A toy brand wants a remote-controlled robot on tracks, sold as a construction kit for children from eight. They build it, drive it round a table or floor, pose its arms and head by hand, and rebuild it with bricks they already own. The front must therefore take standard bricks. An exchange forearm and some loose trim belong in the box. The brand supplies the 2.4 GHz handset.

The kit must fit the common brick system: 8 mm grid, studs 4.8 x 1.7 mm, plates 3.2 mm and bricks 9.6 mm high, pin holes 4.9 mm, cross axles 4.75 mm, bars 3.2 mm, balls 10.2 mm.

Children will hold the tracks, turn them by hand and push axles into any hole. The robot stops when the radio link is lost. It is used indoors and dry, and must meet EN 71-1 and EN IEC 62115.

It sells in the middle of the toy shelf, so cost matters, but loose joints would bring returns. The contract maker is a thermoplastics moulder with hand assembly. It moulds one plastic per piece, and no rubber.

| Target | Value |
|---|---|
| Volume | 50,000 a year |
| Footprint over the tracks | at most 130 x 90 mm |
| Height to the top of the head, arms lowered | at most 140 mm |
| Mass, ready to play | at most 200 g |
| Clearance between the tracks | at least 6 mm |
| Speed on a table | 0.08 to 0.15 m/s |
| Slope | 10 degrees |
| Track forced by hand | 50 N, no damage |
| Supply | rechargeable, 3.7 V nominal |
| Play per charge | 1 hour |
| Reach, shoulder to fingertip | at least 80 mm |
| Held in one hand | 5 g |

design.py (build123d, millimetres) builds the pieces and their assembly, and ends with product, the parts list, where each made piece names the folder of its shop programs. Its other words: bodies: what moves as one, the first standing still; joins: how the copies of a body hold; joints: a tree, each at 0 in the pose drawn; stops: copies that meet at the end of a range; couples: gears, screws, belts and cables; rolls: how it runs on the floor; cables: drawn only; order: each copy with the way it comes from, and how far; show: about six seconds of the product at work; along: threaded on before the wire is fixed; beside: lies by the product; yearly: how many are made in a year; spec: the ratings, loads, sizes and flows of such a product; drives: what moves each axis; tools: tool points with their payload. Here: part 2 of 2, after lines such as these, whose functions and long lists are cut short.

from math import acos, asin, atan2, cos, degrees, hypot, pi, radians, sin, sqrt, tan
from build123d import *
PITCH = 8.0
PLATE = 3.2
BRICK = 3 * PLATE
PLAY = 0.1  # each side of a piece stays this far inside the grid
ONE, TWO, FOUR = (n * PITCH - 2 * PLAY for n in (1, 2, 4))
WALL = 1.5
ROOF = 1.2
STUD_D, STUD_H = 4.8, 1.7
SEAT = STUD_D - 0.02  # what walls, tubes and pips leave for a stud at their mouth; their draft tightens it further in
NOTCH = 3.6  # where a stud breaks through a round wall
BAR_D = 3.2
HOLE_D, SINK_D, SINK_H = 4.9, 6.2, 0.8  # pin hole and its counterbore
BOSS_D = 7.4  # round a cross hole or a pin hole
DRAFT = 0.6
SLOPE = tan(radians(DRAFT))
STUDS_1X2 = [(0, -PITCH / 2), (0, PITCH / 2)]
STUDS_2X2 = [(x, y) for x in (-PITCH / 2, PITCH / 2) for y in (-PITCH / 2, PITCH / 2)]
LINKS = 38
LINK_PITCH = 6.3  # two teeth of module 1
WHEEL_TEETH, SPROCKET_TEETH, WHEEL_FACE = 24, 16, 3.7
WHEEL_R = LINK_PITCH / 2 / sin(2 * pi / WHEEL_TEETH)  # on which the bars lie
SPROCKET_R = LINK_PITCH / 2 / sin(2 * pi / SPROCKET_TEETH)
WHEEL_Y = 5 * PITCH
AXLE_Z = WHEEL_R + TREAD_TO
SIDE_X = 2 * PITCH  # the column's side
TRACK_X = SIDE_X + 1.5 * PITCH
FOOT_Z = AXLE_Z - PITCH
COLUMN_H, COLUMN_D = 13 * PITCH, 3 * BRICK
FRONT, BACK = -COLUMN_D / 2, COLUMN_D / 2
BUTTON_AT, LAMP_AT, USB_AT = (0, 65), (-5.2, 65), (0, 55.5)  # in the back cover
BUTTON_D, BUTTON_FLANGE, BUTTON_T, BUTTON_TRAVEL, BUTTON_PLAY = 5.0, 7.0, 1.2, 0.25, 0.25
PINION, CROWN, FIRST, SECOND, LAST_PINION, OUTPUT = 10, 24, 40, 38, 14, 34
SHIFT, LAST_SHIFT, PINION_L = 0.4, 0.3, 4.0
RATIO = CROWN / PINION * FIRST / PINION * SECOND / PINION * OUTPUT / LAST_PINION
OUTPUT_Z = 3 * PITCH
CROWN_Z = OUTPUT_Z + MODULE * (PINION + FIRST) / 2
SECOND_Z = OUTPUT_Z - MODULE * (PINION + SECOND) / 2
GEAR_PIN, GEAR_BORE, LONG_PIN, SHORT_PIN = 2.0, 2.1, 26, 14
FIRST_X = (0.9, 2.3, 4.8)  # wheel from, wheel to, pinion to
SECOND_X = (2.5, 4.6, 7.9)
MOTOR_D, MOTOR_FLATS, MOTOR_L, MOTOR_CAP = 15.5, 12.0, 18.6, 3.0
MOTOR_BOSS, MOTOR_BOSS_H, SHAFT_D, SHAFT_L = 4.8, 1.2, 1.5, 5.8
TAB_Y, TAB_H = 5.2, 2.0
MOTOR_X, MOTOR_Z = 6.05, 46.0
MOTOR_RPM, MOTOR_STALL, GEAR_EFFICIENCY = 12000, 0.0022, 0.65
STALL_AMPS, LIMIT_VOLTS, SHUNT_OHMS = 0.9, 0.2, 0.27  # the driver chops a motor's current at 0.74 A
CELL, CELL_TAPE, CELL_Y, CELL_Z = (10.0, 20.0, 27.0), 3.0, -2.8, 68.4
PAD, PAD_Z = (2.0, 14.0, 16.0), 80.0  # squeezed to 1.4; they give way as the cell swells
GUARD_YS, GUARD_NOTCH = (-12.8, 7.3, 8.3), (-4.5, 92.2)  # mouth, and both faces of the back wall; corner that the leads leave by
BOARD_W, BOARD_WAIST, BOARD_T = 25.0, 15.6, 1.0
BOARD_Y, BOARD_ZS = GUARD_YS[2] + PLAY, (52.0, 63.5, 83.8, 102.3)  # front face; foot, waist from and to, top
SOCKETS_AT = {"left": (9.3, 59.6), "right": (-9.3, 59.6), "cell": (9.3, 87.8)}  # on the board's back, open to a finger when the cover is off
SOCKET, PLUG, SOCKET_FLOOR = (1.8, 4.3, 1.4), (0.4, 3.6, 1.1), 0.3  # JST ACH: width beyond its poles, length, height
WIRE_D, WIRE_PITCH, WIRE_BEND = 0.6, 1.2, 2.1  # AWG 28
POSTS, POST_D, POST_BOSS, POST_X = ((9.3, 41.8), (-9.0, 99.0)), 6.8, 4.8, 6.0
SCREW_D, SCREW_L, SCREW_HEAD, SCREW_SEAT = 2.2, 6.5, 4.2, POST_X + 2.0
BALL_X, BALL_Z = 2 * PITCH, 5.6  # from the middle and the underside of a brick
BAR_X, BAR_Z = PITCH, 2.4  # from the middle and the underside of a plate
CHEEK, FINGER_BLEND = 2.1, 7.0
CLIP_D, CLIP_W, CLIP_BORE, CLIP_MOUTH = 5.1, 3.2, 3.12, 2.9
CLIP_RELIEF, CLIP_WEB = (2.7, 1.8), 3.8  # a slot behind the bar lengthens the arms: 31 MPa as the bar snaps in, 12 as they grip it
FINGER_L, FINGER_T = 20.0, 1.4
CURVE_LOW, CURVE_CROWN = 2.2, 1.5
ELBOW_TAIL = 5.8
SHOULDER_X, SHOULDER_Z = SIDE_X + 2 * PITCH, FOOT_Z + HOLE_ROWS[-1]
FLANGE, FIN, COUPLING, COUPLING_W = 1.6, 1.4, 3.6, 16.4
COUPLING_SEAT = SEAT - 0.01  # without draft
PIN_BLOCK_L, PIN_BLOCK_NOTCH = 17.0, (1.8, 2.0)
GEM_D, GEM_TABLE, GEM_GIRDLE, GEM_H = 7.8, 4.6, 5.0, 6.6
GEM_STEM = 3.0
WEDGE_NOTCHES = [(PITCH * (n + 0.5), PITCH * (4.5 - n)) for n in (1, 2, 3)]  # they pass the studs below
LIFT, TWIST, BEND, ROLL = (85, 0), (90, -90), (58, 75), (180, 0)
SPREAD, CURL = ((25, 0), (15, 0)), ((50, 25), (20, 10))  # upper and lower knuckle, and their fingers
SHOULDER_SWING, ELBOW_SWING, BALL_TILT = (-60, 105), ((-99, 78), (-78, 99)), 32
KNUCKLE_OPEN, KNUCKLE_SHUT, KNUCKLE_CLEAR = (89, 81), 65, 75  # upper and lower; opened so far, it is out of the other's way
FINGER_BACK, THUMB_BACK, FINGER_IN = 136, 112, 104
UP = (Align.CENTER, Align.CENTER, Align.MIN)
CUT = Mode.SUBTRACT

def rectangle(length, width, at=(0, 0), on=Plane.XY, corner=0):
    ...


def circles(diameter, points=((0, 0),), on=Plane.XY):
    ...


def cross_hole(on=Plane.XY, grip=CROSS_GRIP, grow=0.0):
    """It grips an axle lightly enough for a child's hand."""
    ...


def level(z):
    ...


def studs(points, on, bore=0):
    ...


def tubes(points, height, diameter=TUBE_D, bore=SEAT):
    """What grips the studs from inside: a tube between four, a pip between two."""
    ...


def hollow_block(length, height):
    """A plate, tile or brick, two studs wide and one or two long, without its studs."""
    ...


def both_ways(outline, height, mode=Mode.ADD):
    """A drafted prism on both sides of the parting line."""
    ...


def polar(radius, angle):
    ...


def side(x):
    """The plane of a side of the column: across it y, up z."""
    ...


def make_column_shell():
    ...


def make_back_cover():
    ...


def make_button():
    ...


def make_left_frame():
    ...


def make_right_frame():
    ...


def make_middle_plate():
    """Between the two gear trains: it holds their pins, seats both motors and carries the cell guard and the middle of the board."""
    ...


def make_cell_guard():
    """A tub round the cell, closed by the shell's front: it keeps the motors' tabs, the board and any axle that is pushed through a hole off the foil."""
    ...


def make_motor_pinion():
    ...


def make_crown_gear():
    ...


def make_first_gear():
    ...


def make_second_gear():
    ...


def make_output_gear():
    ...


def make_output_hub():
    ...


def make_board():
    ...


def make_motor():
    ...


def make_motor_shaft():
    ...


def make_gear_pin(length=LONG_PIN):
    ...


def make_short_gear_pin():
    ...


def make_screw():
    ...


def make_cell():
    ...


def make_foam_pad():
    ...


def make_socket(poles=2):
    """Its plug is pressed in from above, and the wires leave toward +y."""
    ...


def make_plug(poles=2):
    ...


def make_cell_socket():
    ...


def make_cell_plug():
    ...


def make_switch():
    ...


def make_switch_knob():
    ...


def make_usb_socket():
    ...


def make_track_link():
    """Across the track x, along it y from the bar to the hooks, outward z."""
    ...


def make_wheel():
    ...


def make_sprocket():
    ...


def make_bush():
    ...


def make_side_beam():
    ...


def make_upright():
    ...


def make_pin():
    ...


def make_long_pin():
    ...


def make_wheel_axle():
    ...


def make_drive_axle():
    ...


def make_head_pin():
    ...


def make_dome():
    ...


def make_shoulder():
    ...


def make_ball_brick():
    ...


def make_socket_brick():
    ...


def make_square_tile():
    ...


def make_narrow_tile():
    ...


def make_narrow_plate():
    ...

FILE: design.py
def handle(root, blend=False):
    """A bar between two cheeks that reach back to x = root, square or blended into a finger."""
    with BuildPart() as bar:
        for way in (1, -1):
            with BuildSketch(Plane.XZ.offset(way * (TWO / 2 - PLAY / 2))):
                with Locations((BAR_X, BAR_Z)):
                    Circle(BAR_Z)
                if blend:
                    Polygon((root, 0), (BAR_X, 0), (BAR_X - BAR_Z / 2, 1.8 * BAR_Z), (root, FINGER_T), align=None)
                else:
                    with Locations((root, 0)):
                        Rectangle(BAR_X - root, PLATE - PLAY, align=Align.MIN)
            extrude(amount=-way * CHEEK)
        extrude(circles(BAR_D, [(BAR_X, BAR_Z)], Plane.XZ), TWO / 2 - CHEEK / 2, both=True)
    add(bar.part)


def make_handle_plate():
    with BuildPart() as plate:
        add(make_narrow_plate())
        handle(ONE / 2 - WALL / 2)
    return plate.part


def make_finger():
    root = BAR_X - PLATE - 0.8
    with BuildPart() as finger:
        extrude(rectangle(FINGER_L + root - BAR_X, TWO, ((root + BAR_X - FINGER_L) / 2, 0)), FINGER_T)
        handle(BAR_X - FINGER_BLEND, blend=True)
    return finger.part


def make_clip_plate():
    with BuildPart() as plate:
        add(make_narrow_plate())
        for _, y in STUDS_1X2:
            with BuildSketch(Plane.XZ.offset(y)):
                with Locations((BAR_X, BAR_Z)):
                    Circle(CLIP_D / 2)
                web = [(ONE / 2 - WALL / 2, BAR_Z - CLIP_WEB / 2), (BAR_X, BAR_Z - CLIP_WEB / 2), (BAR_X, BAR_Z + CLIP_WEB / 2), (BAR_X - CLIP_RELIEF[0], BAR_Z + CLIP_WEB / 2)]
                Polygon(*web, (ONE / 2, PLATE - PLAY), (ONE / 2 - WALL / 2, PLATE - PLAY), align=None)
                with Locations((BAR_X - CLIP_RELIEF[0] / 2, BAR_Z)):
                    SlotOverall(*CLIP_RELIEF, mode=CUT)
                with Locations((BAR_X, BAR_Z)):
                    Circle(CLIP_BORE / 2, mode=CUT)
                    Polygon((0, -CLIP_MOUTH / 2), (0.8, -CLIP_MOUTH / 2), (3, -2.2), (3, 2.2), (0.8, CLIP_MOUTH / 2), (0, CLIP_MOUTH / 2), align=None, mode=CUT)
            extrude(amount=CLIP_W / 2, both=True)
    return plate.part


def curved_cover(width, rows):
    """Its low half sits on one row of studs, its high half on a row that is one plate higher."""
    top, crown = 2 * PLATE, TWO / 2 - CURVE_CROWN
    radius = ((crown + TWO / 2) ** 2 + (top - CURVE_LOW) ** 2) / (2 * (top - CURVE_LOW))
    with BuildPart() as cover:
        extrude(rectangle(TWO, width), top + 1, taper=DRAFT)
        extrude(circles(2 * radius, [(crown, top - radius)], Plane.XZ), width, both=True, mode=Mode.INTERSECT)
        extrude(rectangle(2 * PITCH, 2 * width, (PITCH, 0)), PLATE, taper=DRAFT, mode=CUT)
        with BuildPart(mode=CUT):
            for y in rows:
                for x, z in ((-PITCH / 2, 0), (PITCH / 2, PLATE)):
                    extrude(rectangle(SEAT, SEAT, (x, y), level(z)), top, taper=DRAFT)
            extrude(circles(2 * (radius - 0.9), [(crown, top - radius)], Plane.XZ), width, both=True, mode=Mode.INTERSECT)
    return cover.part


def make_narrow_cover():
    return curved_cover(ONE, [0])


def make_wide_cover():
    return curved_cover(TWO, [y for _, y in STUDS_1X2])


def make_elbow_plate():
    with BuildPart() as plate:
        add(make_narrow_plate())
        with BuildSketch(mode=Mode.PRIVATE) as tail:
            with Locations((-ONE / 2 + 2 * PLAY, 0)):
                Trapezoid(TWO - 2 * PLAY, ELBOW_TAIL, 55, rotation=90, align=(Align.CENTER, Align.MIN))
        extrude(tail.sketch, PLATE - PLAY, taper=DRAFT)
        extrude(rectangle(ELBOW_TAIL - WALL - 0.2, 6.0, (-ONE / 2 - (ELBOW_TAIL - WALL) / 2, 0), corner=0.5), PLATE - 1.3, mode=CUT)
    return plate.part


def round_studs(z):
    """Four studs, cut back to the round outline."""
    with BuildPart() as four:
        studs(STUDS_2X2, level(z))
        extrude(circles(TWO - 2 * PLAY - 2 * z * SLOPE, on=level(z)), STUD_H, mode=Mode.INTERSECT)
    add(four.part)


def make_skid_plate():
    with BuildPart() as skid:
        with BuildSketch(Plane.XZ):
            with BuildLine():
                Polyline((TWO / 2, PLATE - ROOF), (TWO / 2, PLATE), (0, PLATE), (0, 0), (2, 0))
                TangentArc((2, 0), (TWO / 2, PLATE - ROOF), tangent=(1, 0))
            make_face()
        revolve(axis=Axis.Z)
        round_studs(PLATE)
        extrude(circles(SEAT, on=level(PLATE)), WALL - PLATE, mode=CUT)
    return skid.part


def round_block(height):
    """The studs below break through the round wall in four notches."""
    inside = height - PLATE + STUD_H + PLAY
    extrude(circles(TWO), height, taper=DRAFT)
    extrude(circles(TWO - 2 * WALL), inside, taper=2 * DRAFT, mode=CUT)
    with BuildSketch() as notches:
        with Locations(*STUDS_2X2):
            Circle(SEAT / 2)
        for turn in (45, -45):
            Rectangle(2 * TWO, NOTCH, rotation=turn)
    extrude(notches.sketch, STUD_H + PLAY, mode=CUT)
    tubes([(0, 0)], inside)


def make_round_plate():
    with BuildPart() as plate:
        round_block(PLATE)
        round_studs(PLATE)
        extrude(cross_hole(level(STUD_H + PLAY)), PLATE, mode=CUT)
    return plate.part


# Tool arm
def make_round_brick():
    with BuildPart() as brick:
        round_block(BRICK)
        round_studs(BRICK)
    return brick.part


def make_fin_plate():
    with BuildPart() as plate:
        round_block(PLATE)
        extrude(rectangle(TWO + PLAY, TWO + PLAY, on=level(PLATE - FIN)), FIN)
        studs(STUDS_2X2, level(PLATE))
    return plate.part


def make_coupling_plate():
    with BuildPart() as plate:
        both_ways(rectangle(COUPLING_W, COUPLING_W, corner=1.5), COUPLING)
        extrude(circles(SEAT), COUPLING, both=True, mode=CUT)
        with BuildSketch():  # takes studs from both sides, each between flats
            with Locations(*STUDS_2X2):
                RectangleRounded(COUPLING_SEAT, COUPLING_SEAT, WALL, rotation=45)
        extrude(amount=COUPLING, both=True, mode=CUT)
    return plate.part


def make_bracket():
    with BuildPart() as bracket:
        add(make_narrow_plate())
        with BuildSketch(Plane.XZ):
            Polygon((ONE / 2 - PLAY, PLATE), (ONE / 2 - PLAY, 0), (PITCH / 2, 0), (PITCH / 2 + 0.15, PLATE - TWO), (PITCH / 2 + FLANGE, PLATE - TWO), (PITCH / 2 + FLANGE, PLATE), align=None)
        extrude(amount=TWO / 2 - PLAY / 2, both=True)
        studs([(y, z + PLATE - TWO / 2) for y, z in STUDS_2X2], side(PITCH / 2 + FLANGE))
    return bracket.part


def make_pin_block():
    middle = PLATE + PITCH / 2
    with BuildPart() as block:
        hollow_block(TWO, PLATE)
        with BuildSketch(Plane.XZ) as outline:
            with Locations((0, PLATE)):
                Trapezoid(TWO - 2 * PLAY, PITCH, 90 - 2 * DRAFT, align=(Align.CENTER, Align.MIN))
            fillet(outline.vertices().group_by(Axis.Y)[-1], BOSS_D / 2)
        extrude(amount=PIN_BLOCK_L / 2, both=True)
        holes = [(x, middle) for x in (-PITCH / 2, PITCH / 2)]
        extrude(circles(HOLE_D, holes, Plane.XZ), TWO, both=True, mode=CUT)
        for way in (1, -1):
            end = Plane.XZ.offset(way * PIN_BLOCK_L / 2)
            extrude(circles(SINK_D, holes, end), -way * SINK_H, mode=CUT)
            for z in (-2.4, 2.4):
                extrude(rectangle(2.0, 1.4, (0, middle + z), end), -way * 2.8, mode=CUT)
            extrude(rectangle(2 * WALL + 1, PIN_BLOCK_NOTCH[0], (way * TWO / 2, 0)), PIN_BLOCK_NOTCH[1], mode=CUT)
        studs([(0, 0)], level(PLATE + PITCH))
    return block.part


# Trim
def make_square_plate():
    with BuildPart() as plate:
        hollow_block(TWO, PLATE)
        studs(STUDS_2X2, level(PLATE))
    return plate.part


def make_brick():
    with BuildPart() as brick:
        hollow_block(TWO, BRICK)
        studs(STUDS_2X2, level(BRICK))
    return brick.part


def make_jumper_plate():
    with BuildPart() as plate:
        hollow_block(TWO, PLATE)
        studs([(0, 0)], level(PLATE), GEM_STEM)
    return plate.part


def make_gem():
    with BuildPart() as gem:
        for z, diameter in ((STUD_H, GEM_STEM + 0.6), (GEM_GIRDLE, GEM_D), (GEM_H, GEM_TABLE)):
            with BuildSketch(level(z)):
                RegularPolygon(diameter / 2, 8)
        loft(ruled=True)
        Cylinder(GEM_STEM / 2 + 0.03, STUD_H, align=UP)
    return gem.part


def make_wedge_plate():
    points = [(PITCH * (i + 0.5), PITCH * (j + 0.5)) for i in range(4) for j in range(4 - i)]
    far, near = 4 * PITCH - PLAY, PITCH - PLAY
    with BuildPart() as plate:
        for inset, height, mode in ((0, PLATE, Mode.ADD), ((ONE - SEAT) / 2, PLATE - ROOF, CUT)):
            low, high, corner = PLAY + inset, far - inset, near - 0.4 * inset
            with BuildSketch(mode=Mode.PRIVATE) as outline:
                Polygon((low, low), (high, low), (high, corner), (corner, high), (low, high), align=None)
            extrude(outline.sketch, height, taper=DRAFT, mode=mode)
        tubes([(PITCH * i, PITCH * j) for i in (1, 2, 3) for j in range(1, 5 - i)], PLATE - ROOF)
        for notch in WEDGE_NOTCHES:
            extrude(rectangle(STUD_D, STUD_D, notch), STUD_H + PLAY, mode=CUT)
        studs(points, level(PLATE))
    return plate.part


# Where the pieces stand
def track_bars():
    """(y, z) of the rear half's bars, from the floor's middle round the wheel to the top of the sprocket, seen from the middle of the wheelbase."""
    bars = [(n * LINK_PITCH, -WHEEL_R) for n in range(int(WHEEL_Y / LINK_PITCH) + 1)]
    short = WHEEL_Y - bars[-1][0]
    reach = hypot(short, WHEEL_R)
    first = acos((reach**2 + WHEEL_R**2 - LINK_PITCH**2) / (2 * reach * WHEEL_R)) - atan2(short, WHEEL_R)
    bars += [(WHEEL_Y + WHEEL_R * sin(a), -WHEEL_R * cos(a)) for a in (first + 4 * pi * n / WHEEL_TEETH for n in range(5))]
    links, dy, dz = LINKS // 2 + 1 - len(bars), -bars[-1][0], OUTPUT_Z - PITCH + SPROCKET_R - bars[-1][1]
    kink = sqrt(24 * (1 - hypot(dy, dz) / (links * LINK_PITCH)) / (links**2 - 1))  # the slack arches the upper run
    for n in range(links):
        step = polar(LINK_PITCH, atan2(dz, dy) + kink * (n - (links - 1) / 2))
        bars.append((bars[-1][0] + step[0], bars[-1][1] + step[1]))
    return bars, degrees(first) - 1.5 * 360 / WHEEL_TEETH


def along_x(x, y, z):
    return Plane((x, y, z), (0, 0, 1), (1, 0, 0)).location


def point(place, *at):
    return [round(v, 3) for v in (place * Pos(*at)).position] if at else [round(v, 3) for v in place.position]


def way(place, *toward):
    return [round(v, 5) for v in (place * Pos(*toward)).position - place.position]


def stack(base, *heights):
    """The places of pieces that stand on each other."""
    return [base * Pos(0, 0, sum(heights[:n])) for n in range(len(heights) + 1)]


COLUMN = Pos(0, 0, FOOT_Z)
SIDES = (Rot(), Rot(Z=180))  # left and right
GEARS = [turn * COLUMN for turn in SIDES]
MOTORS = [place * Pos(MOTOR_X, 0, MOTOR_Z) * Rot(Y=180) for place in GEARS]
BOARD = COLUMN * Plane((0, BOARD_Y, 0), (-1, 0, 0), (0, 1, 0)).location
SOCKETS = [BOARD * Pos(-x, z, BOARD_T) for x, z in SOCKETS_AT.values()]
HEAD = COLUMN * Pos(0, 0, COLUMN_H)
DRIVE_Z = FOOT_Z + OUTPUT_Z

REAR_BARS, WHEEL_TURN = track_bars()
LOOP = REAR_BARS[::-1] + [(-y, z) for y, z in REAR_BARS[1:]]
TRACK = [Pos(0, (a[0] + b[0]) / 2, AXLE_Z + (a[1] + b[1]) / 2) * Rot(X=degrees(atan2(b[1] - a[1], b[0] - a[0]))) for a, b in zip(LOOP, LOOP[1:])]
WHEELS = [turn * along_x(0, end * WHEEL_Y, AXLE_Z) * Rot(Z=90 + end * WHEEL_TURN) for turn in SIDES for end in (-1, 1)]

ON_BALL = Pos(BALL_X, 0, -BALL_Z)
SHOULDERS = [turn * Pos(SHOULDER_X, 0, SHOULDER_Z) * Rot(Y=-lift) for turn, lift in zip(SIDES, LIFT)]
UPPER_ARMS = [shoulder * Rot(X=twist) * ON_BALL for shoulder, twist in zip(SHOULDERS, TWIST)]
ELBOWS = [shoulder * Pos(2 * BALL_X, 0, 0) * Rot(Y=-bend) for shoulder, bend in zip(SHOULDERS, BEND)]
FOREARMS = [elbow * Rot(X=roll) * ON_BALL for elbow, roll in zip(ELBOWS, ROLL)]
HANDLES = [forearm * Pos(PITCH / 2, 0, z) for forearm in FOREARMS for z in (BRICK, -PLATE)]
KNUCKLE_BARS = [HANDLES[n] * Pos(BAR_X, 0, BAR_Z) * Rot(X=180 * (n % 2)) for n in range(4)]
KNUCKLES = [bar * Rot(Y=-spread) * Pos(BAR_X, 0, -BAR_Z) for bar, spread in zip(KNUCKLE_BARS, SPREAD[0] + SPREAD[1])]
FINGER_BARS = [knuckle * Pos(BAR_X, 0, PLATE + BAR_Z) * Rot(Y=curl) for knuckle, curl in zip(KNUCKLES, CURL[0] + CURL[1])]
ON_BAR = Rot(Z=180) * Pos(-BAR_X, 0, -BAR_Z)

BARREL_PARTS = (PLATE, BRICK, PLATE, PLATE + PITCH, PLATE, PLATE, PLATE, PLATE)  # from the muzzle back, their studs toward the elbow
BARREL_L = PLATE + COUPLING + sum(BARREL_PARTS)
TOOL_ARM = Pos(54, 72, PITCH + FLANGE + BARREL_L) * Rot(Z=-90) * Rot(Y=90)
BARREL_ROOT = TOOL_ARM * Plane((PITCH + FLANGE, 0, BRICK + PLATE - TWO / 2), (0, 0, 1), (1, 0, 0)).location
BARREL = stack(BARREL_ROOT * Pos(0, 0, BARREL_L) * Rot(X=180), *BARREL_PARTS)
GEM_BLOCK = stack(Pos(-70, -36, 0) * Rot(Z=-10), PLATE, PLATE, BRICK, PLATE)
WEDGE = Pos(-88, -84, 0)

if __name__ == "__main__":
    motor, shaft, pinion, crown, first, second = make_motor(), make_motor_shaft(), make_motor_pinion(), make_crown_gear(), make_first_gear(), make_second_gear()
    output, hub, gear_pin, screw, pad, socket, plug = make_output_gear(), make_output_hub(), make_gear_pin(), make_screw(), make_foam_pad(), make_socket(), make_plug()
    link, wheel, wheel_axle, sprocket, drive_axle, bush = make_track_link(), make_wheel(), make_wheel_axle(), make_sprocket(), make_drive_axle(), make_bush()
    side_beam, upright, pin, long_pin, shoulder = make_side_beam(), make_upright(), make_pin(), make_long_pin(), make_shoulder()
    ball_brick, square_tile, round_plate, socket_brick, handle_plate = make_ball_brick(), make_square_tile(), make_round_plate(), make_socket_brick(), make_handle_plate()
    narrow_cover, elbow_plate, skid_plate, clip_plate, narrow_tile = make_narrow_cover(), make_elbow_plate(), make_skid_plate(), make_clip_plate(), make_narrow_tile()
    finger, fin_plate, narrow_plate = make_finger(), make_fin_plate(), make_narrow_plate()
    assembly = Compound(children=[
        COLUMN * make_column_shell(),  # Column shell-1
        COLUMN * make_back_cover(),  # Back cover-1
        COLUMN * make_left_frame(),  # Left frame-1
        COLUMN * make_right_frame(),  # Right frame-1
        COLUMN * make_middle_plate(),  # Middle plate-1
        *[COLUMN * along_x(SCREW_SEAT, *post) * screw for post in POSTS],  # Screw
        *[place * motor for place in MOTORS],  # Motor
        *[place * shaft for place in MOTORS],  # Motor shaft
        *[place * Pos(0, 0, SHAFT_L - PINION_L) * pinion for place in MOTORS],  # Motor pinion
        *[place * along_x(0, 0, CROWN_Z) * crown for place in GEARS],  # Crown gear
        *[place * along_x(0, 0, OUTPUT_Z) * first for place in GEARS],  # First gear
        *[place * along_x(0, 0, SECOND_Z) * second for place in GEARS],  # Second gear
        *[place * along_x(0, 0, OUTPUT_Z) * output for place in GEARS],  # Output gear
        *[place * along_x(0, 0, OUTPUT_Z) * hub for place in GEARS],  # Output hub
        *[COLUMN * along_x(-LONG_PIN / 2, 0, z) * gear_pin for z in (CROWN_Z, SECOND_Z)],  # Gear pin
        COLUMN * along_x(-SHORT_PIN / 2, 0, OUTPUT_Z) * make_short_gear_pin(),  # Short gear pin-1
        COLUMN * Pos(0, CELL_Y, CELL_Z) * make_cell(),  # Cell-1
        COLUMN * make_cell_guard(),  # Cell guard-1
        *[COLUMN * Pos(end * (CELL[0] + PAD[0]) / 2, CELL_Y, PAD_Z) * pad for end in (1, -1)],  # Foam pad
        BOARD * make_board(),  # Board-1
        *[place * socket for place in SOCKETS[:2]],  # Socket
        *[place * Pos(0, 0, SOCKET_FLOOR) * plug for place in SOCKETS[:2]],  # Plug
        SOCKETS[2] * make_cell_socket(),  # Cell socket-1
        SOCKETS[2] * Pos(0, 0, SOCKET_FLOOR) * make_cell_plug(),  # Cell plug-1
        BOARD * Pos(*USB_AT, BOARD_T) * make_usb_socket(),  # USB socket-1
        BOARD * Pos(*BUTTON_AT, BOARD_T) * make_switch(),  # Switch-1
        BOARD * Pos(*BUTTON_AT, BOARD_T) * make_switch_knob(),  # Switch knob-1
        BOARD * Pos(*BUTTON_AT, BACK - WALL - BUTTON_PLAY - BOARD_Y) * make_button(),  # Button-1
        *[turn * along_x(SIDE_X + PITCH / 2, 0, AXLE_Z) * Rot(Z=90) * side_beam for turn in SIDES],  # Side beam
        *[turn * along_x(SIDE_X, y, AXLE_Z) * pin for turn in SIDES for y in (-PITCH, PITCH)],  # Pin
        *[turn * along_x(SIDE_X + PITCH, 0, AXLE_Z) * long_pin for turn in SIDES],  # Long pin
        *[turn * along_x(TRACK_X + PITCH, 0, AXLE_Z + PITCH) * upright for turn in SIDES],  # Upright
        *[turn * along_x(SIDE_X + 3 * PITCH, 0, DRIVE_Z) * Rot(X=180) * drive_axle for turn in SIDES],  # Drive axle
        *[turn * along_x(SIDE_X + PITCH / 2, 0, DRIVE_Z) * bush for turn in SIDES],  # Bush
        *[turn * along_x(TRACK_X, 0, DRIVE_Z) * sprocket for turn in SIDES],  # Sprocket
        *[place * Pos(0, 0, SIDE_X + PLAY) * wheel_axle for place in WHEELS],  # Wheel axle
        *[place * Pos(0, 0, TRACK_X) * wheel for place in WHEELS],  # Wheel
        *[Pos(x, 0, 0) * place * link for x in (TRACK_X, -TRACK_X) for place in TRACK],  # Track link
        HEAD * make_head_pin(),  # Head pin-1
        HEAD * Pos(0, 0, STUD_H) * make_dome(),  # Dome-1
        *[turn * Pos(SIDE_X, 0, SHOULDER_Z - BALL_Z) * Rot(Z=180) * shoulder for turn in SIDES],  # Shoulder
        *[place * ball_brick for place in UPPER_ARMS],  # Ball brick
        *[place * Pos(0, 0, BRICK) * square_tile for place in UPPER_ARMS],  # Square tile
        *[place * Pos(0, 0, -PLATE) * round_plate for place in UPPER_ARMS],  # Black round plate
        *[place * socket_brick for place in (*FOREARMS, TOOL_ARM)],  # Socket brick
        *[place * handle_plate for place in HANDLES],  # Handle plate
        *[place * Pos(0, y, BRICK) * narrow_cover for place in FOREARMS for _, y in STUDS_1X2],  # Narrow cover
        *[place * Pos(-PITCH / 2, 0, -PLATE) * elbow_plate for place in FOREARMS],  # Elbow plate
        *[place * Pos(0, 0, -2 * PLATE) * skid_plate for place in FOREARMS],  # Skid plate
        *[place * layer * clip_plate for place in KNUCKLES for layer in (Rot(Z=180), Pos(0, 0, PLATE))],  # Clip plate
        *[place * Pos(0, 0, 2 * PLATE) * narrow_tile for place in KNUCKLES],  # Narrow tile
        *[FINGER_BARS[n] * ON_BAR * finger for n in (0, 2, 3)],  # Finger
        FINGER_BARS[1] * Rot(X=180) * ON_BAR * handle_plate,  # Thumb-1
        TOOL_ARM * Pos(PITCH / 2, 0, BRICK) * make_bracket(),  # Bracket-1
        TOOL_ARM * Pos(0, 0, BRICK) * make_wide_cover(),  # Wide cover-1
        *[place * round_plate for place in (BARREL_ROOT, BARREL[6], BARREL[7])],  # Black round plate
        BARREL_ROOT * Pos(0, 0, PLATE + COUPLING / 2) * make_coupling_plate(),  # Coupling plate-1
        *[place * fin_plate for place in BARREL[4:6]],  # Fin plate
        BARREL[3] * make_pin_block(),  # Pin block-1
        *[place * round_plate for place in (BARREL[0], BARREL[2])],  # Grey round plate
        BARREL[1] * make_round_brick(),  # Round brick-1
        *[GEM_BLOCK[0] * Pos(x, 0, 0) * narrow_plate for x in (-PITCH / 2, PITCH / 2)],  # Narrow plate
        GEM_BLOCK[1] * make_square_plate(),  # Square plate-1
        GEM_BLOCK[2] * make_brick(),  # Brick-1
        GEM_BLOCK[3] * make_jumper_plate(),  # Jumper plate-1
        GEM_BLOCK[4] * make_gem(),  # Gem-1
        WEDGE * make_wedge_plate(),  # Wedge plate-1
    ])


# The product
BLACK, GREY, WHITE, PINK = "#202124 plastic", "#c4c4c8 plastic", "#f2f2f2 plastic", "#dc9cec plastic"
ACETAL = "acetal (POM)"
MOULDED = {
    ("ABS", BLACK): ("Column shell", "Back cover", "Left frame", "Right frame", "Middle plate", "Cell guard", "Shoulder", "Ball brick", "Socket brick", "Handle plate", "Narrow cover",
                     "Skid plate", "Black round plate", "Bracket", "Coupling plate", "Side beam", "Upright"),
    ("ABS", GREY): ("Button", "Elbow plate", "Clip plate", "Finger", "Thumb", "Fin plate", "Pin block", "Grey round plate", "Round brick", "Brick"),
    ("ABS", PINK): ("Square tile", "Narrow tile", "Wide cover"),
    ("ABS", WHITE): ("Narrow plate", "Square plate", "Wedge plate"),
    ("ABS", "#c8b080 plastic"): ("Jumper plate",),
    ("ABS", "chrome"): ("Dome",),
    ("PC", "#f050d8 plastic"): ("Gem",),
    (ACETAL, WHITE): ("Motor pinion", "First gear", "Output gear", "Output hub"),
    ("PA6", "#e6dcc0 plastic"): ("Crown gear", "Second gear"),
    (ACETAL, BLACK): ("Track link", "Bush", "Head pin"),
    (ACETAL, GREY): ("Wheel", "Drive axle", "Pin"),
    (ACETAL, "#505258 plastic"): ("Sprocket",),
    (ACETAL, "#f0b818 plastic"): ("Wheel axle",),
    (ACETAL, "#1060d8 plastic"): ("Long pin",),
}
SAME_MOULD = {"Thumb": "Handle plate", "Black round plate": "Round plate", "Grey round plate": "Round plate"}
MOTOR = f"small brushed DC motor 030, 3.7 V, {MOTOR_RPM} rpm, {STALL_AMPS} A stalled, knurled shaft"
TACT_SWITCH = "tactile switch 4.2 x 3.2 x 2.5, surface mount, 1.6 N"
PIECES = {
    **{name: {"folder": SAME_MOULD.get(name, name).lower().replace(" ", "_"), "material": material, "finish": finish} for (material, finish), names in MOULDED.items() for name in names},
    "Board": {"folder": "board", "material": "FR4", "finish": "green plastic"},
    "Motor": {"bought": MOTOR, "material": "steel", "finish": "zinc steel", "grams": 10.7},
    "Motor shaft": {"bought": MOTOR, "material": "steel", "finish": "steel", "grams": 0.3},
    "Gear pin": {"bought": f"ISO2338 2x{LONG_PIN}"},
    "Short gear pin": {"bought": f"ISO2338 2x{SHORT_PIN}"},
    "Screw": {"bought": f"TAPPING {SCREW_D}x{SCREW_L}"},
    "Cell": {"bought": "rechargeable lithium pouch cell 102025, 3.7 V, 0.4 Ah, 2 A, with protection board and 10k thermistor on three leads", "material": "cell in aluminium foil", "finish": "aluminium", "grams": 9},
    "Foam pad": {"bought": "self-adhesive foam tape 14 x 16 x 2", "material": "foam", "finish": "black rubber", "grams": 0.05},
    "Socket": {"bought": "JST ACH header BM02B-ACHSS, 2 poles, 2 A", "material": "PA6", "finish": WHITE, "grams": 0.04},
    "Plug": {"bought": "JST ACH plug ACHR-02V-S with crimp contacts, 2 A", "material": "PA6", "finish": WHITE, "grams": 0.02},
    "Cell socket": {"bought": "JST ACH header BM03B-ACHSS, 3 poles, 2 A", "material": "PA6", "finish": WHITE, "grams": 0.05},
    "Cell plug": {"bought": "JST ACH plug ACHR-03V-S with crimp contacts, 2 A", "material": "PA6", "finish": WHITE, "grams": 0.03},
    "USB socket": {"bought": "USB Micro-B socket, upright, 5 V 1 A", "material": "stainless steel", "finish": "steel", "grams": 0.3},
    "Switch": {"bought": TACT_SWITCH, "material": "PA6", "finish": "steel", "grams": 0.08},
    "Switch knob": {"bought": TACT_SWITCH, "material": "PA6", "finish": BLACK, "grams": 0.01},
}
X, Y, Z = [1, 0, 0], [0, 1, 0], [0, 0, 1]
bodies, joins, joints, couples, drives, order = {"column": []}, [], [], [], [], []


def hinge(name, copies, at, axis, on="column", **more):
    bodies[name] = copies
    joints.append({"name": name, "type": "hinge", "on": on, "moves": name, "at": at, "axis": axis, **more})


def join(how, *copies):
    """Each of the copies to the next."""
    joins.extend([a, b, how] for a, b in zip(copies, copies[1:]))


def put(copies, source=None, travel=12):
    step = {"put": copies if isinstance(copies, list) else [copies]}
    return {**step, "from": source, "travel": travel} if source else step


def pile(source, *copies):
    """Steps that push each of the copies on the one before."""
    join("press", *copies)
    return [put(copies[0])] + [put(copy, source) for copy in copies[1:]]


def group(name, steps, source=None, travel=12):
    return [{"group": name, "steps": steps}, put("@" + name, source, travel)]


def opposite(direction):
    return [-v for v in direction]


# Drives
for n, hand, turn in zip((1, 2), ("left", "right"), SIDES):
    out = way(turn, 1, 0, 0)
    hinge(f"{hand} drive", [f"{piece}-{n}" for piece in ("Output hub", "Output gear", "Drive axle", "Bush", "Sprocket")], point(turn, SIDE_X, 0, DRIVE_Z), X)
    hinge(f"{hand} second gear", [f"Second gear-{n}"], point(GEARS[n - 1], SECOND_X[1], 0, SECOND_Z), X)
    hinge(f"{hand} first gear", [f"First gear-{n}"], point(GEARS[n - 1], FIRST_X[1], 0, OUTPUT_Z), X)
    hinge(f"{hand} crown gear", [f"Crown gear-{n}"], point(GEARS[n - 1], MOTOR_X, 0, CROWN_Z), X)
    hinge(f"{hand} rotor", [f"Motor shaft-{n}", f"Motor pinion-{n}"], point(MOTORS[n - 1]), Z)
    couples += [
        {"follows": f"{hand} second gear", "drive": f"{hand} drive", "ratio": -OUTPUT / LAST_PINION, "between": [f"Second gear-{n}", f"Output gear-{n}"]},
        {"follows": f"{hand} first gear", "drive": f"{hand} second gear", "ratio": -SECOND / PINION, "between": [f"First gear-{n}", f"Second gear-{n}"]},
        {"follows": f"{hand} crown gear", "drive": f"{hand} first gear", "ratio": -FIRST / PINION, "between": [f"Crown gear-{n}", f"First gear-{n}"]},
        {"follows": f"{hand} rotor", "drive": f"{hand} crown gear", "ratio": -out[0] * CROWN / PINION, "between": [f"Motor pinion-{n}", f"Crown gear-{n}"]},
    ]
    stall = MOTOR_STALL * RATIO * GEAR_EFFICIENCY
    drives.append({"joint": f"{hand} drive", "by": [f"Motor-{n}", f"Motor shaft-{n}"], "rated": round(stall / 4, 3), "peak": round(stall * LIMIT_VOLTS / SHUNT_OHMS / STALL_AMPS, 2), "speed": round(6 * MOTOR_RPM / RATIO)})
    join("press", f"Motor shaft-{n}", f"Motor pinion-{n}")
    join("press", f"Output hub-{n}", f"Drive axle-{n}", f"Bush-{n}")
    join("snap", f"Side beam-{n}", f"Long pin-{n}", f"Upright-{n}")
    join("glue", "Cell-1", f"Foam pad-{n}")
    chain = [f"Track link-{LINKS * (n - 1) + i + 1}" for i in range(LINKS)]
    for k in (2 * n - 1, 2 * n):
        join("snap", f"{hand.title()} frame-1", f"Pin-{k}", f"Side beam-{n}")
        join("press", f"Wheel axle-{k}", f"Wheel-{k}")
        name = f"{hand} {'front' if k in (1, 4) else 'rear'} wheel"
        hinge(name, [f"Wheel-{k}", f"Wheel axle-{k}"], point(WHEELS[k - 1], 0, 0, TRACK_X - PITCH), X)
        wrapped = [i for i, place in enumerate(TRACK) if hypot(place.position.Y - WHEELS[k - 1].position.Y, place.position.Z - AXLE_Z) < WHEEL_R + 1.5]
        for i in wrapped + ([-1, 0, 1] if "front" in name else []):
            couples.append({"follows": name, "drive": f"{hand} drive", "ratio": SPROCKET_TEETH / WHEEL_TEETH, "between": [f"Wheel-{k}", f"Sprocket-{n}"], "belt": chain[i]})
    join("linked", *chain, chain[0])

LEADS = {"Socket-1": "Plug-1", "Socket-2": "Plug-2", "Cell socket-1": "Cell plug-1"}
for header, lead in LEADS.items():
    join("solder", "Board-1", header)
    join("press", header, lead)
join("solder", "USB socket-1", "Board-1", "Switch-1")
join("snap", "Column shell-1", "Back cover-1")
bodies["button"] = ["Button-1", "Switch knob-1"]
joints.append({"name": "button", "type": "slide", "on": "column", "moves": "button", "at": point(BOARD, *BUTTON_AT, BACK - BOARD_Y), "axis": opposite(Y), "range": [-BUTTON_PLAY, BUTTON_TRAVEL], "holds_by": "hand"})

LEFT = opposite(X)
order += group("gear frame", [
    put("Right frame-1"),
    put(["Gear pin-1", "Gear pin-2"], X, 30),
    *[put(copy, X, 30) for copy in ("Crown gear-2", "Output hub-2", "Output gear-2", "Short gear pin-1", "Second gear-2", "First gear-2")],
    *group("right motor", [put(["Motor-2", "Motor shaft-2"]), put("Motor pinion-2", opposite(Z))], X, 30),
    put("Middle plate-1", X, 30),
    *group("left motor", [put(["Motor-1", "Motor shaft-1"]), put("Motor pinion-1", opposite(Z))], X, 30),
    *[put(copy, X, 30) for copy in ("First gear-1", "Second gear-1", "Output gear-1", "Output hub-1", "Crown gear-1")],
    put("Left frame-1", X, 30), put(["Screw-1", "Screw-2"], X, 30),
])
# The column then lies on its face, and all else goes in from the open back; the leads hang out there until the board is in
order += [put("Column shell-1", opposite(Y), 35)]
order += group("guarded cell", [put("Cell guard-1"), *group("padded cell", [put("Cell-1"), put("Foam pad-1", X), put("Foam pad-2", LEFT)], opposite(Y), 25)], Y, 30)
order += group("soldered board", [put("Board-1"), put(["Switch-1", "Switch knob-1"], Y), put("USB socket-1", Y), put(list(LEADS), Y)], Y)
order += [put(list(LEADS.values()), Y), put("Button-1", Y), put("Back cover-1", Y)]
for n, turn in zip((1, 2), SIDES):
    out, pair = way(turn, 1, 0, 0), (2 * n - 1, 2 * n)
    order += [put([f"Pin-{k}" for k in pair], out), put(f"Side beam-{n}", out)]
    order += [put([f"Wheel axle-{k}" for k in pair], opposite(out), 18), put([f"Wheel-{k}" for k in pair], out), put(f"Long pin-{n}", out), put(f"Upright-{n}", out)]
    order += [put(f"Bush-{n}", Z), put(f"Sprocket-{n}", Z, 20)]
    # Each link is snapped on the next at a right angle, and is captive once straightened. The chain is wound round the wheels
    order += [{"put": [f"Track link-{LINKS * (n - 1) + i + 1}"], "in_place": "wound"} for i in range(LINKS)]
    order += [put(f"Drive axle-{n}", out, 35)]

# Head
hinge("head", ["Head pin-1", "Dome-1"], point(HEAD), Z, holds_by=["Head pin-1", "Left frame-1"])
join("press", "Head pin-1", "Dome-1")
order += [put("Head pin-1", Z), put("Dome-1", Z)]

# Arms
TIPS = ("Finger-1", "Thumb-1", "Finger-2", "Finger-3")
LOWERED = {"left shoulder.lean": -LIFT[0], "right shoulder.lean": LIFT[1]}

for n, hand, turn in zip((1, 2), ("left", "right"), SIDES):
    shoulder_at, upper_arm, elbow_at, forearm = SHOULDERS[n - 1], UPPER_ARMS[n - 1], ELBOWS[n - 1], FOREARMS[n - 1]
    up, top, bottom = way(forearm, 0, 0, 1), 2 * n - 1, 2 * n
    bodies[f"{hand} upper arm"] = [f"Black round plate-{n}", f"Ball brick-{n}", f"Square tile-{n}"]
    bodies[f"{hand} forearm"] = [f"{piece}-{n}" for piece in ("Socket brick", "Elbow plate", "Skid plate")] + [f"{piece}-{k}" for piece in ("Handle plate", "Narrow cover") for k in (top, bottom)]
    sign = way(turn, 1, 0, 0)[0]
    straight = {f"{hand} elbow.lean": -sign * BEND[n - 1]}
    opened = {f"{hand} {digit} knuckle": spread - KNUCKLE_CLEAR for digit, spread in zip(("finger", "thumb"), SPREAD[n - 1])}
    for name, on, moves, at, swing, posed, cup in (("shoulder", "column", "upper arm", shoulder_at, SHOULDER_SWING, LIFT, "Shoulder"), ("elbow", f"{hand} upper arm", "forearm", elbow_at, ELBOW_SWING[n - 1], BEND, "Socket brick")):
        joints.append({"name": f"{hand} {name}", "type": "ball", "on": on, "moves": f"{hand} {moves}", "at": point(at), "axis": way(shoulder_at, 1, 0, 0), "holds_by": [f"{cup}-{n}", f"Ball brick-{n}"],
                       "range": {"turn": [-180, 180], "tilt": [-BALL_TILT, BALL_TILT], "lean": sorted(sign * (end - posed[n - 1]) for end in swing)},
                       "after": {**straight, **{key: angle for key, angle in LOWERED.items() if hand not in key}} if name == "shoulder" else LOWERED})
    join("snap", f"{hand.title()} frame-1", f"Shoulder-{n}", f"Ball brick-{n}", f"Socket brick-{n}")
    join("press", f"Skid plate-{n}", f"Elbow plate-{n}", f"Socket brick-{n}", f"Narrow cover-{top}", f"Handle plate-{top}", f"Narrow cover-{bottom}", f"Socket brick-{n}")
    join("press", f"Skid plate-{n}", f"Handle plate-{bottom}", f"Socket brick-{n}", f"Handle plate-{top}")
    order += [put(f"Shoulder-{n}", way(turn, 1, 0, 0))]
    order += group(f"{hand} upper arm", pile(way(upper_arm, 0, 0, 1), *bodies[f"{hand} upper arm"]), way(turn, 1, 0, 0))
    order += group(f"{hand} forearm", [put(f"Skid plate-{n}")] + [put(f"{piece}-{k}", up) for piece, k in (
        ("Elbow plate", n), ("Handle plate", bottom), ("Socket brick", n), ("Handle plate", top), ("Narrow cover", top), ("Narrow cover", bottom))], way(forearm, 1, 0, 0))
    for k, digit in ((top, "finger"), (bottom, "thumb")):
        knuckle, bar, spread, curl = KNUCKLES[k - 1], FINGER_BARS[k - 1], SPREAD[n - 1][k - top], CURL[n - 1][k - top]
        parts = [f"Clip plate-{2 * k - 1}", f"Clip plate-{2 * k}", f"Narrow tile-{k}"]
        name, back = f"{hand} {digit} knuckle", THUMB_BACK if TIPS[k - 1] == "Thumb-1" else FINGER_BACK
        hinge(name, parts, point(KNUCKLE_BARS[k - 1]), way(knuckle, 0, 1, 0), f"{hand} forearm", range=[spread - KNUCKLE_OPEN[k - top], spread + KNUCKLE_SHUT],
              holds_by=[parts[0], f"Handle plate-{k}"], after={**straight, **{other: angle for other, angle in opened.items() if other != name}, f"{hand} {digit}": -curl})
        hinge(f"{hand} {digit}", [TIPS[k - 1]], point(bar), way(bar, 0, 1, 0), name, range=[-back - curl, FINGER_IN - curl],
              holds_by=[parts[1], TIPS[k - 1]], after={**straight, **{other: angle for other, angle in opened.items() if other != name}})
        join("snap", f"Handle plate-{k}", parts[0])
        join("snap", parts[1], TIPS[k - 1])
        order += group(f"{hand} {digit} knuckle", pile(way(knuckle, 0, 0, 1), *parts), way(knuckle, 1, 0, 0)) + [put(TIPS[k - 1], way(knuckle, 1, 0, 0))]

MUZZLE = ["Grey round plate-1", "Round brick-1", "Grey round plate-2", "Pin block-1", "Fin plate-1", "Fin plate-2", "Black round plate-4", "Black round plate-5", "Coupling plate-1"]
BREECH = ["Socket brick-3", "Bracket-1", "Wide cover-1"]
TRIM = ["Narrow plate-1", "Square plate-1", "Brick-1", "Jumper plate-1", "Gem-1"]
forward = way(TOOL_ARM, 1, 0, 0)
order += group("tool arm", [*pile(way(TOOL_ARM, 0, 0, 1), *BREECH), put("Black round plate-3", forward), *group("barrel", pile(opposite(forward), *MUZZLE), forward)], Z)
order += group("gem block", [*pile(Z, *TRIM), put("Narrow plate-2", opposite(Z))], Z) + [put("Wedge plate-1", Z)]
join("press", "Wide cover-1", "Socket brick-3")
join("press", "Bracket-1", "Black round plate-3", "Coupling plate-1")
join("press", "Narrow plate-2", "Square plate-1")

# Wires: from a motor's tabs under the cell guard and through the board's waist, and from the cell's protection board through its notch
def wire(colour, socket, pole, z, *through):
    """It crosses the board at the height z, and bends down into its plug."""
    x, y = SOCKETS_AT[socket][0] + pole * WIRE_PITCH, BOARD_Y + BOARD_T + SOCKET_FLOOR + PLUG[2] / 2
    tail = [((x, y - WIRE_BEND, z), Y), ((x, y, z - WIRE_BEND), opposite(Z)), ((x, y, SOCKETS_AT[socket][1] + SOCKET[1] / 2), opposite(Z))]
    return {"d": WIRE_D, "finish": f"{colour} rubber", "through": [["column", point(COLUMN, *at), direction] for at, direction in (*through, *tail)]}


cables, TAB_Z, LEAD_Z = [], MOTOR_Z + MOTOR_L + TAB_H - 0.2, CELL_Z + CELL[2] - CELL_TAPE / 2
for hand, out in (("left", 1), ("right", -1)):
    for colour, end in (("red", 1), ("black", -1)):
        pole, tab_x = -out * end / 2, out * (MOTOR_X + (0.75 if end < 0 else 0.3))
        x = SOCKETS_AT[hand][0] + pole * WIRE_PITCH
        cables.append(wire(colour, hand, pole, TAB_Z, ((tab_x, end * TAB_Y, TAB_Z), [out, 0, 0]), ((x, end * TAB_Y + abs(x - tab_x), TAB_Z), Y)))
for colour, pole in (("red", -1), ("white", 0), ("black", 1)):  # plus, thermistor, minus
    start, x = ((CELL[0] - 1) / 2, GUARD_NOTCH[0] - 4.5 - pole * WIRE_PITCH, LEAD_Z), SOCKETS_AT["cell"][0] + pole * WIRE_PITCH
    cables.append(wire(colour, "cell", pole, LEAD_Z, (start, X), ((x, start[1] + x - start[0], LEAD_Z), Y)))

REACH = {"left shoulder.lean": -75, "left shoulder.turn": 80, "left elbow.lean": 10, "right shoulder.lean": -10, "right shoulder.turn": -80, "right elbow.lean": 10,
         "left finger knuckle": -25, "left thumb knuckle": -25, "right finger knuckle": -25, "right thumb knuckle": -25}
GRIP = {"left finger knuckle": 5, "left thumb knuckle": 0, "left finger": 5, "left thumb": 10, "right finger knuckle": 8, "right thumb knuckle": 0, "right finger": 10, "right thumb": 10}

product = {
    "name": "RC tracked building-block robot",
    "yearly": 50000,
    "pieces": PIECES,
    "bodies": bodies,
    "joins": joins,
    "joints": joints,
    "couples": couples,
    "drives": drives,
    "stops": [{"joint": "button", "at": -BUTTON_PLAY, "between": ["Button-1", "Back cover-1"]}, {"joint": "button", "at": BUTTON_TRAVEL, "between": ["Switch knob-1", "Switch-1"]}],
    "beside": [*BREECH, "Black round plate-3", *MUZZLE, *TRIM, "Narrow plate-2", "Wedge plate-1"],
    "rolls": {"along": opposite(Y), "wheels": [["left rear wheel", "Wheel-2"]], "driven_by": "left rear wheel"},
    "order": order,
    # Rails: VBAT, 3.7 V and 2 A from the protected cell through the three-pole Cell plug and the fuse F1; 3.0 V and 20 mA from the regulator U2 for the radio controller U1;
    # 5 V and 0.21 A from the USB socket to the charger U3, which reads the cell's thermistor on the third lead and charges only from 0 to 45 C.
    # Left motor, 0.9 A stalled: bridge A of the driver U4 (1.5 A, with dead time, brake and thermal shutdown), through the resetting fuse F2, Plug-1 and its pair of wires.
    # Right motor: bridge B, F3 and Plug-2. U4 limits each to 0.74 A. U1 reads both shunts and stops a motor that stays over 0.35 A for two seconds; failing that, its fuse opens.
    # A suppression capacitor lies across each motor, at its socket.
    # Button and lamp sit on the board, on pins of U1; the lamp also shows the charge. The button, a lost link, a low cell or a USB lead puts U4 to sleep.
    "cables": cables,
    "tools": [{"on": TIPS[k], "at": point(FINGER_BARS[k], FINGER_L / 2, 0, -BAR_Z), "payload_kg": 0.005} for k in (0, 2)],
    "spec": {"grams": 160, "volts": 3.7, "run_hours": 1},
    "show": [
        {"move": {"left drive": 540, "right drive": 540}, "seconds": 1},
        {"move": {**REACH, "head": 180}, "seconds": 1.3},
        {"move": GRIP, "seconds": 0.8},
        {"move": {"left drive": 1620, "right drive": 1620}, "seconds": 1.8},
        {"move": dict.fromkeys([*REACH, *GRIP, "head"], 0), "seconds": 1.3},
    ],
}
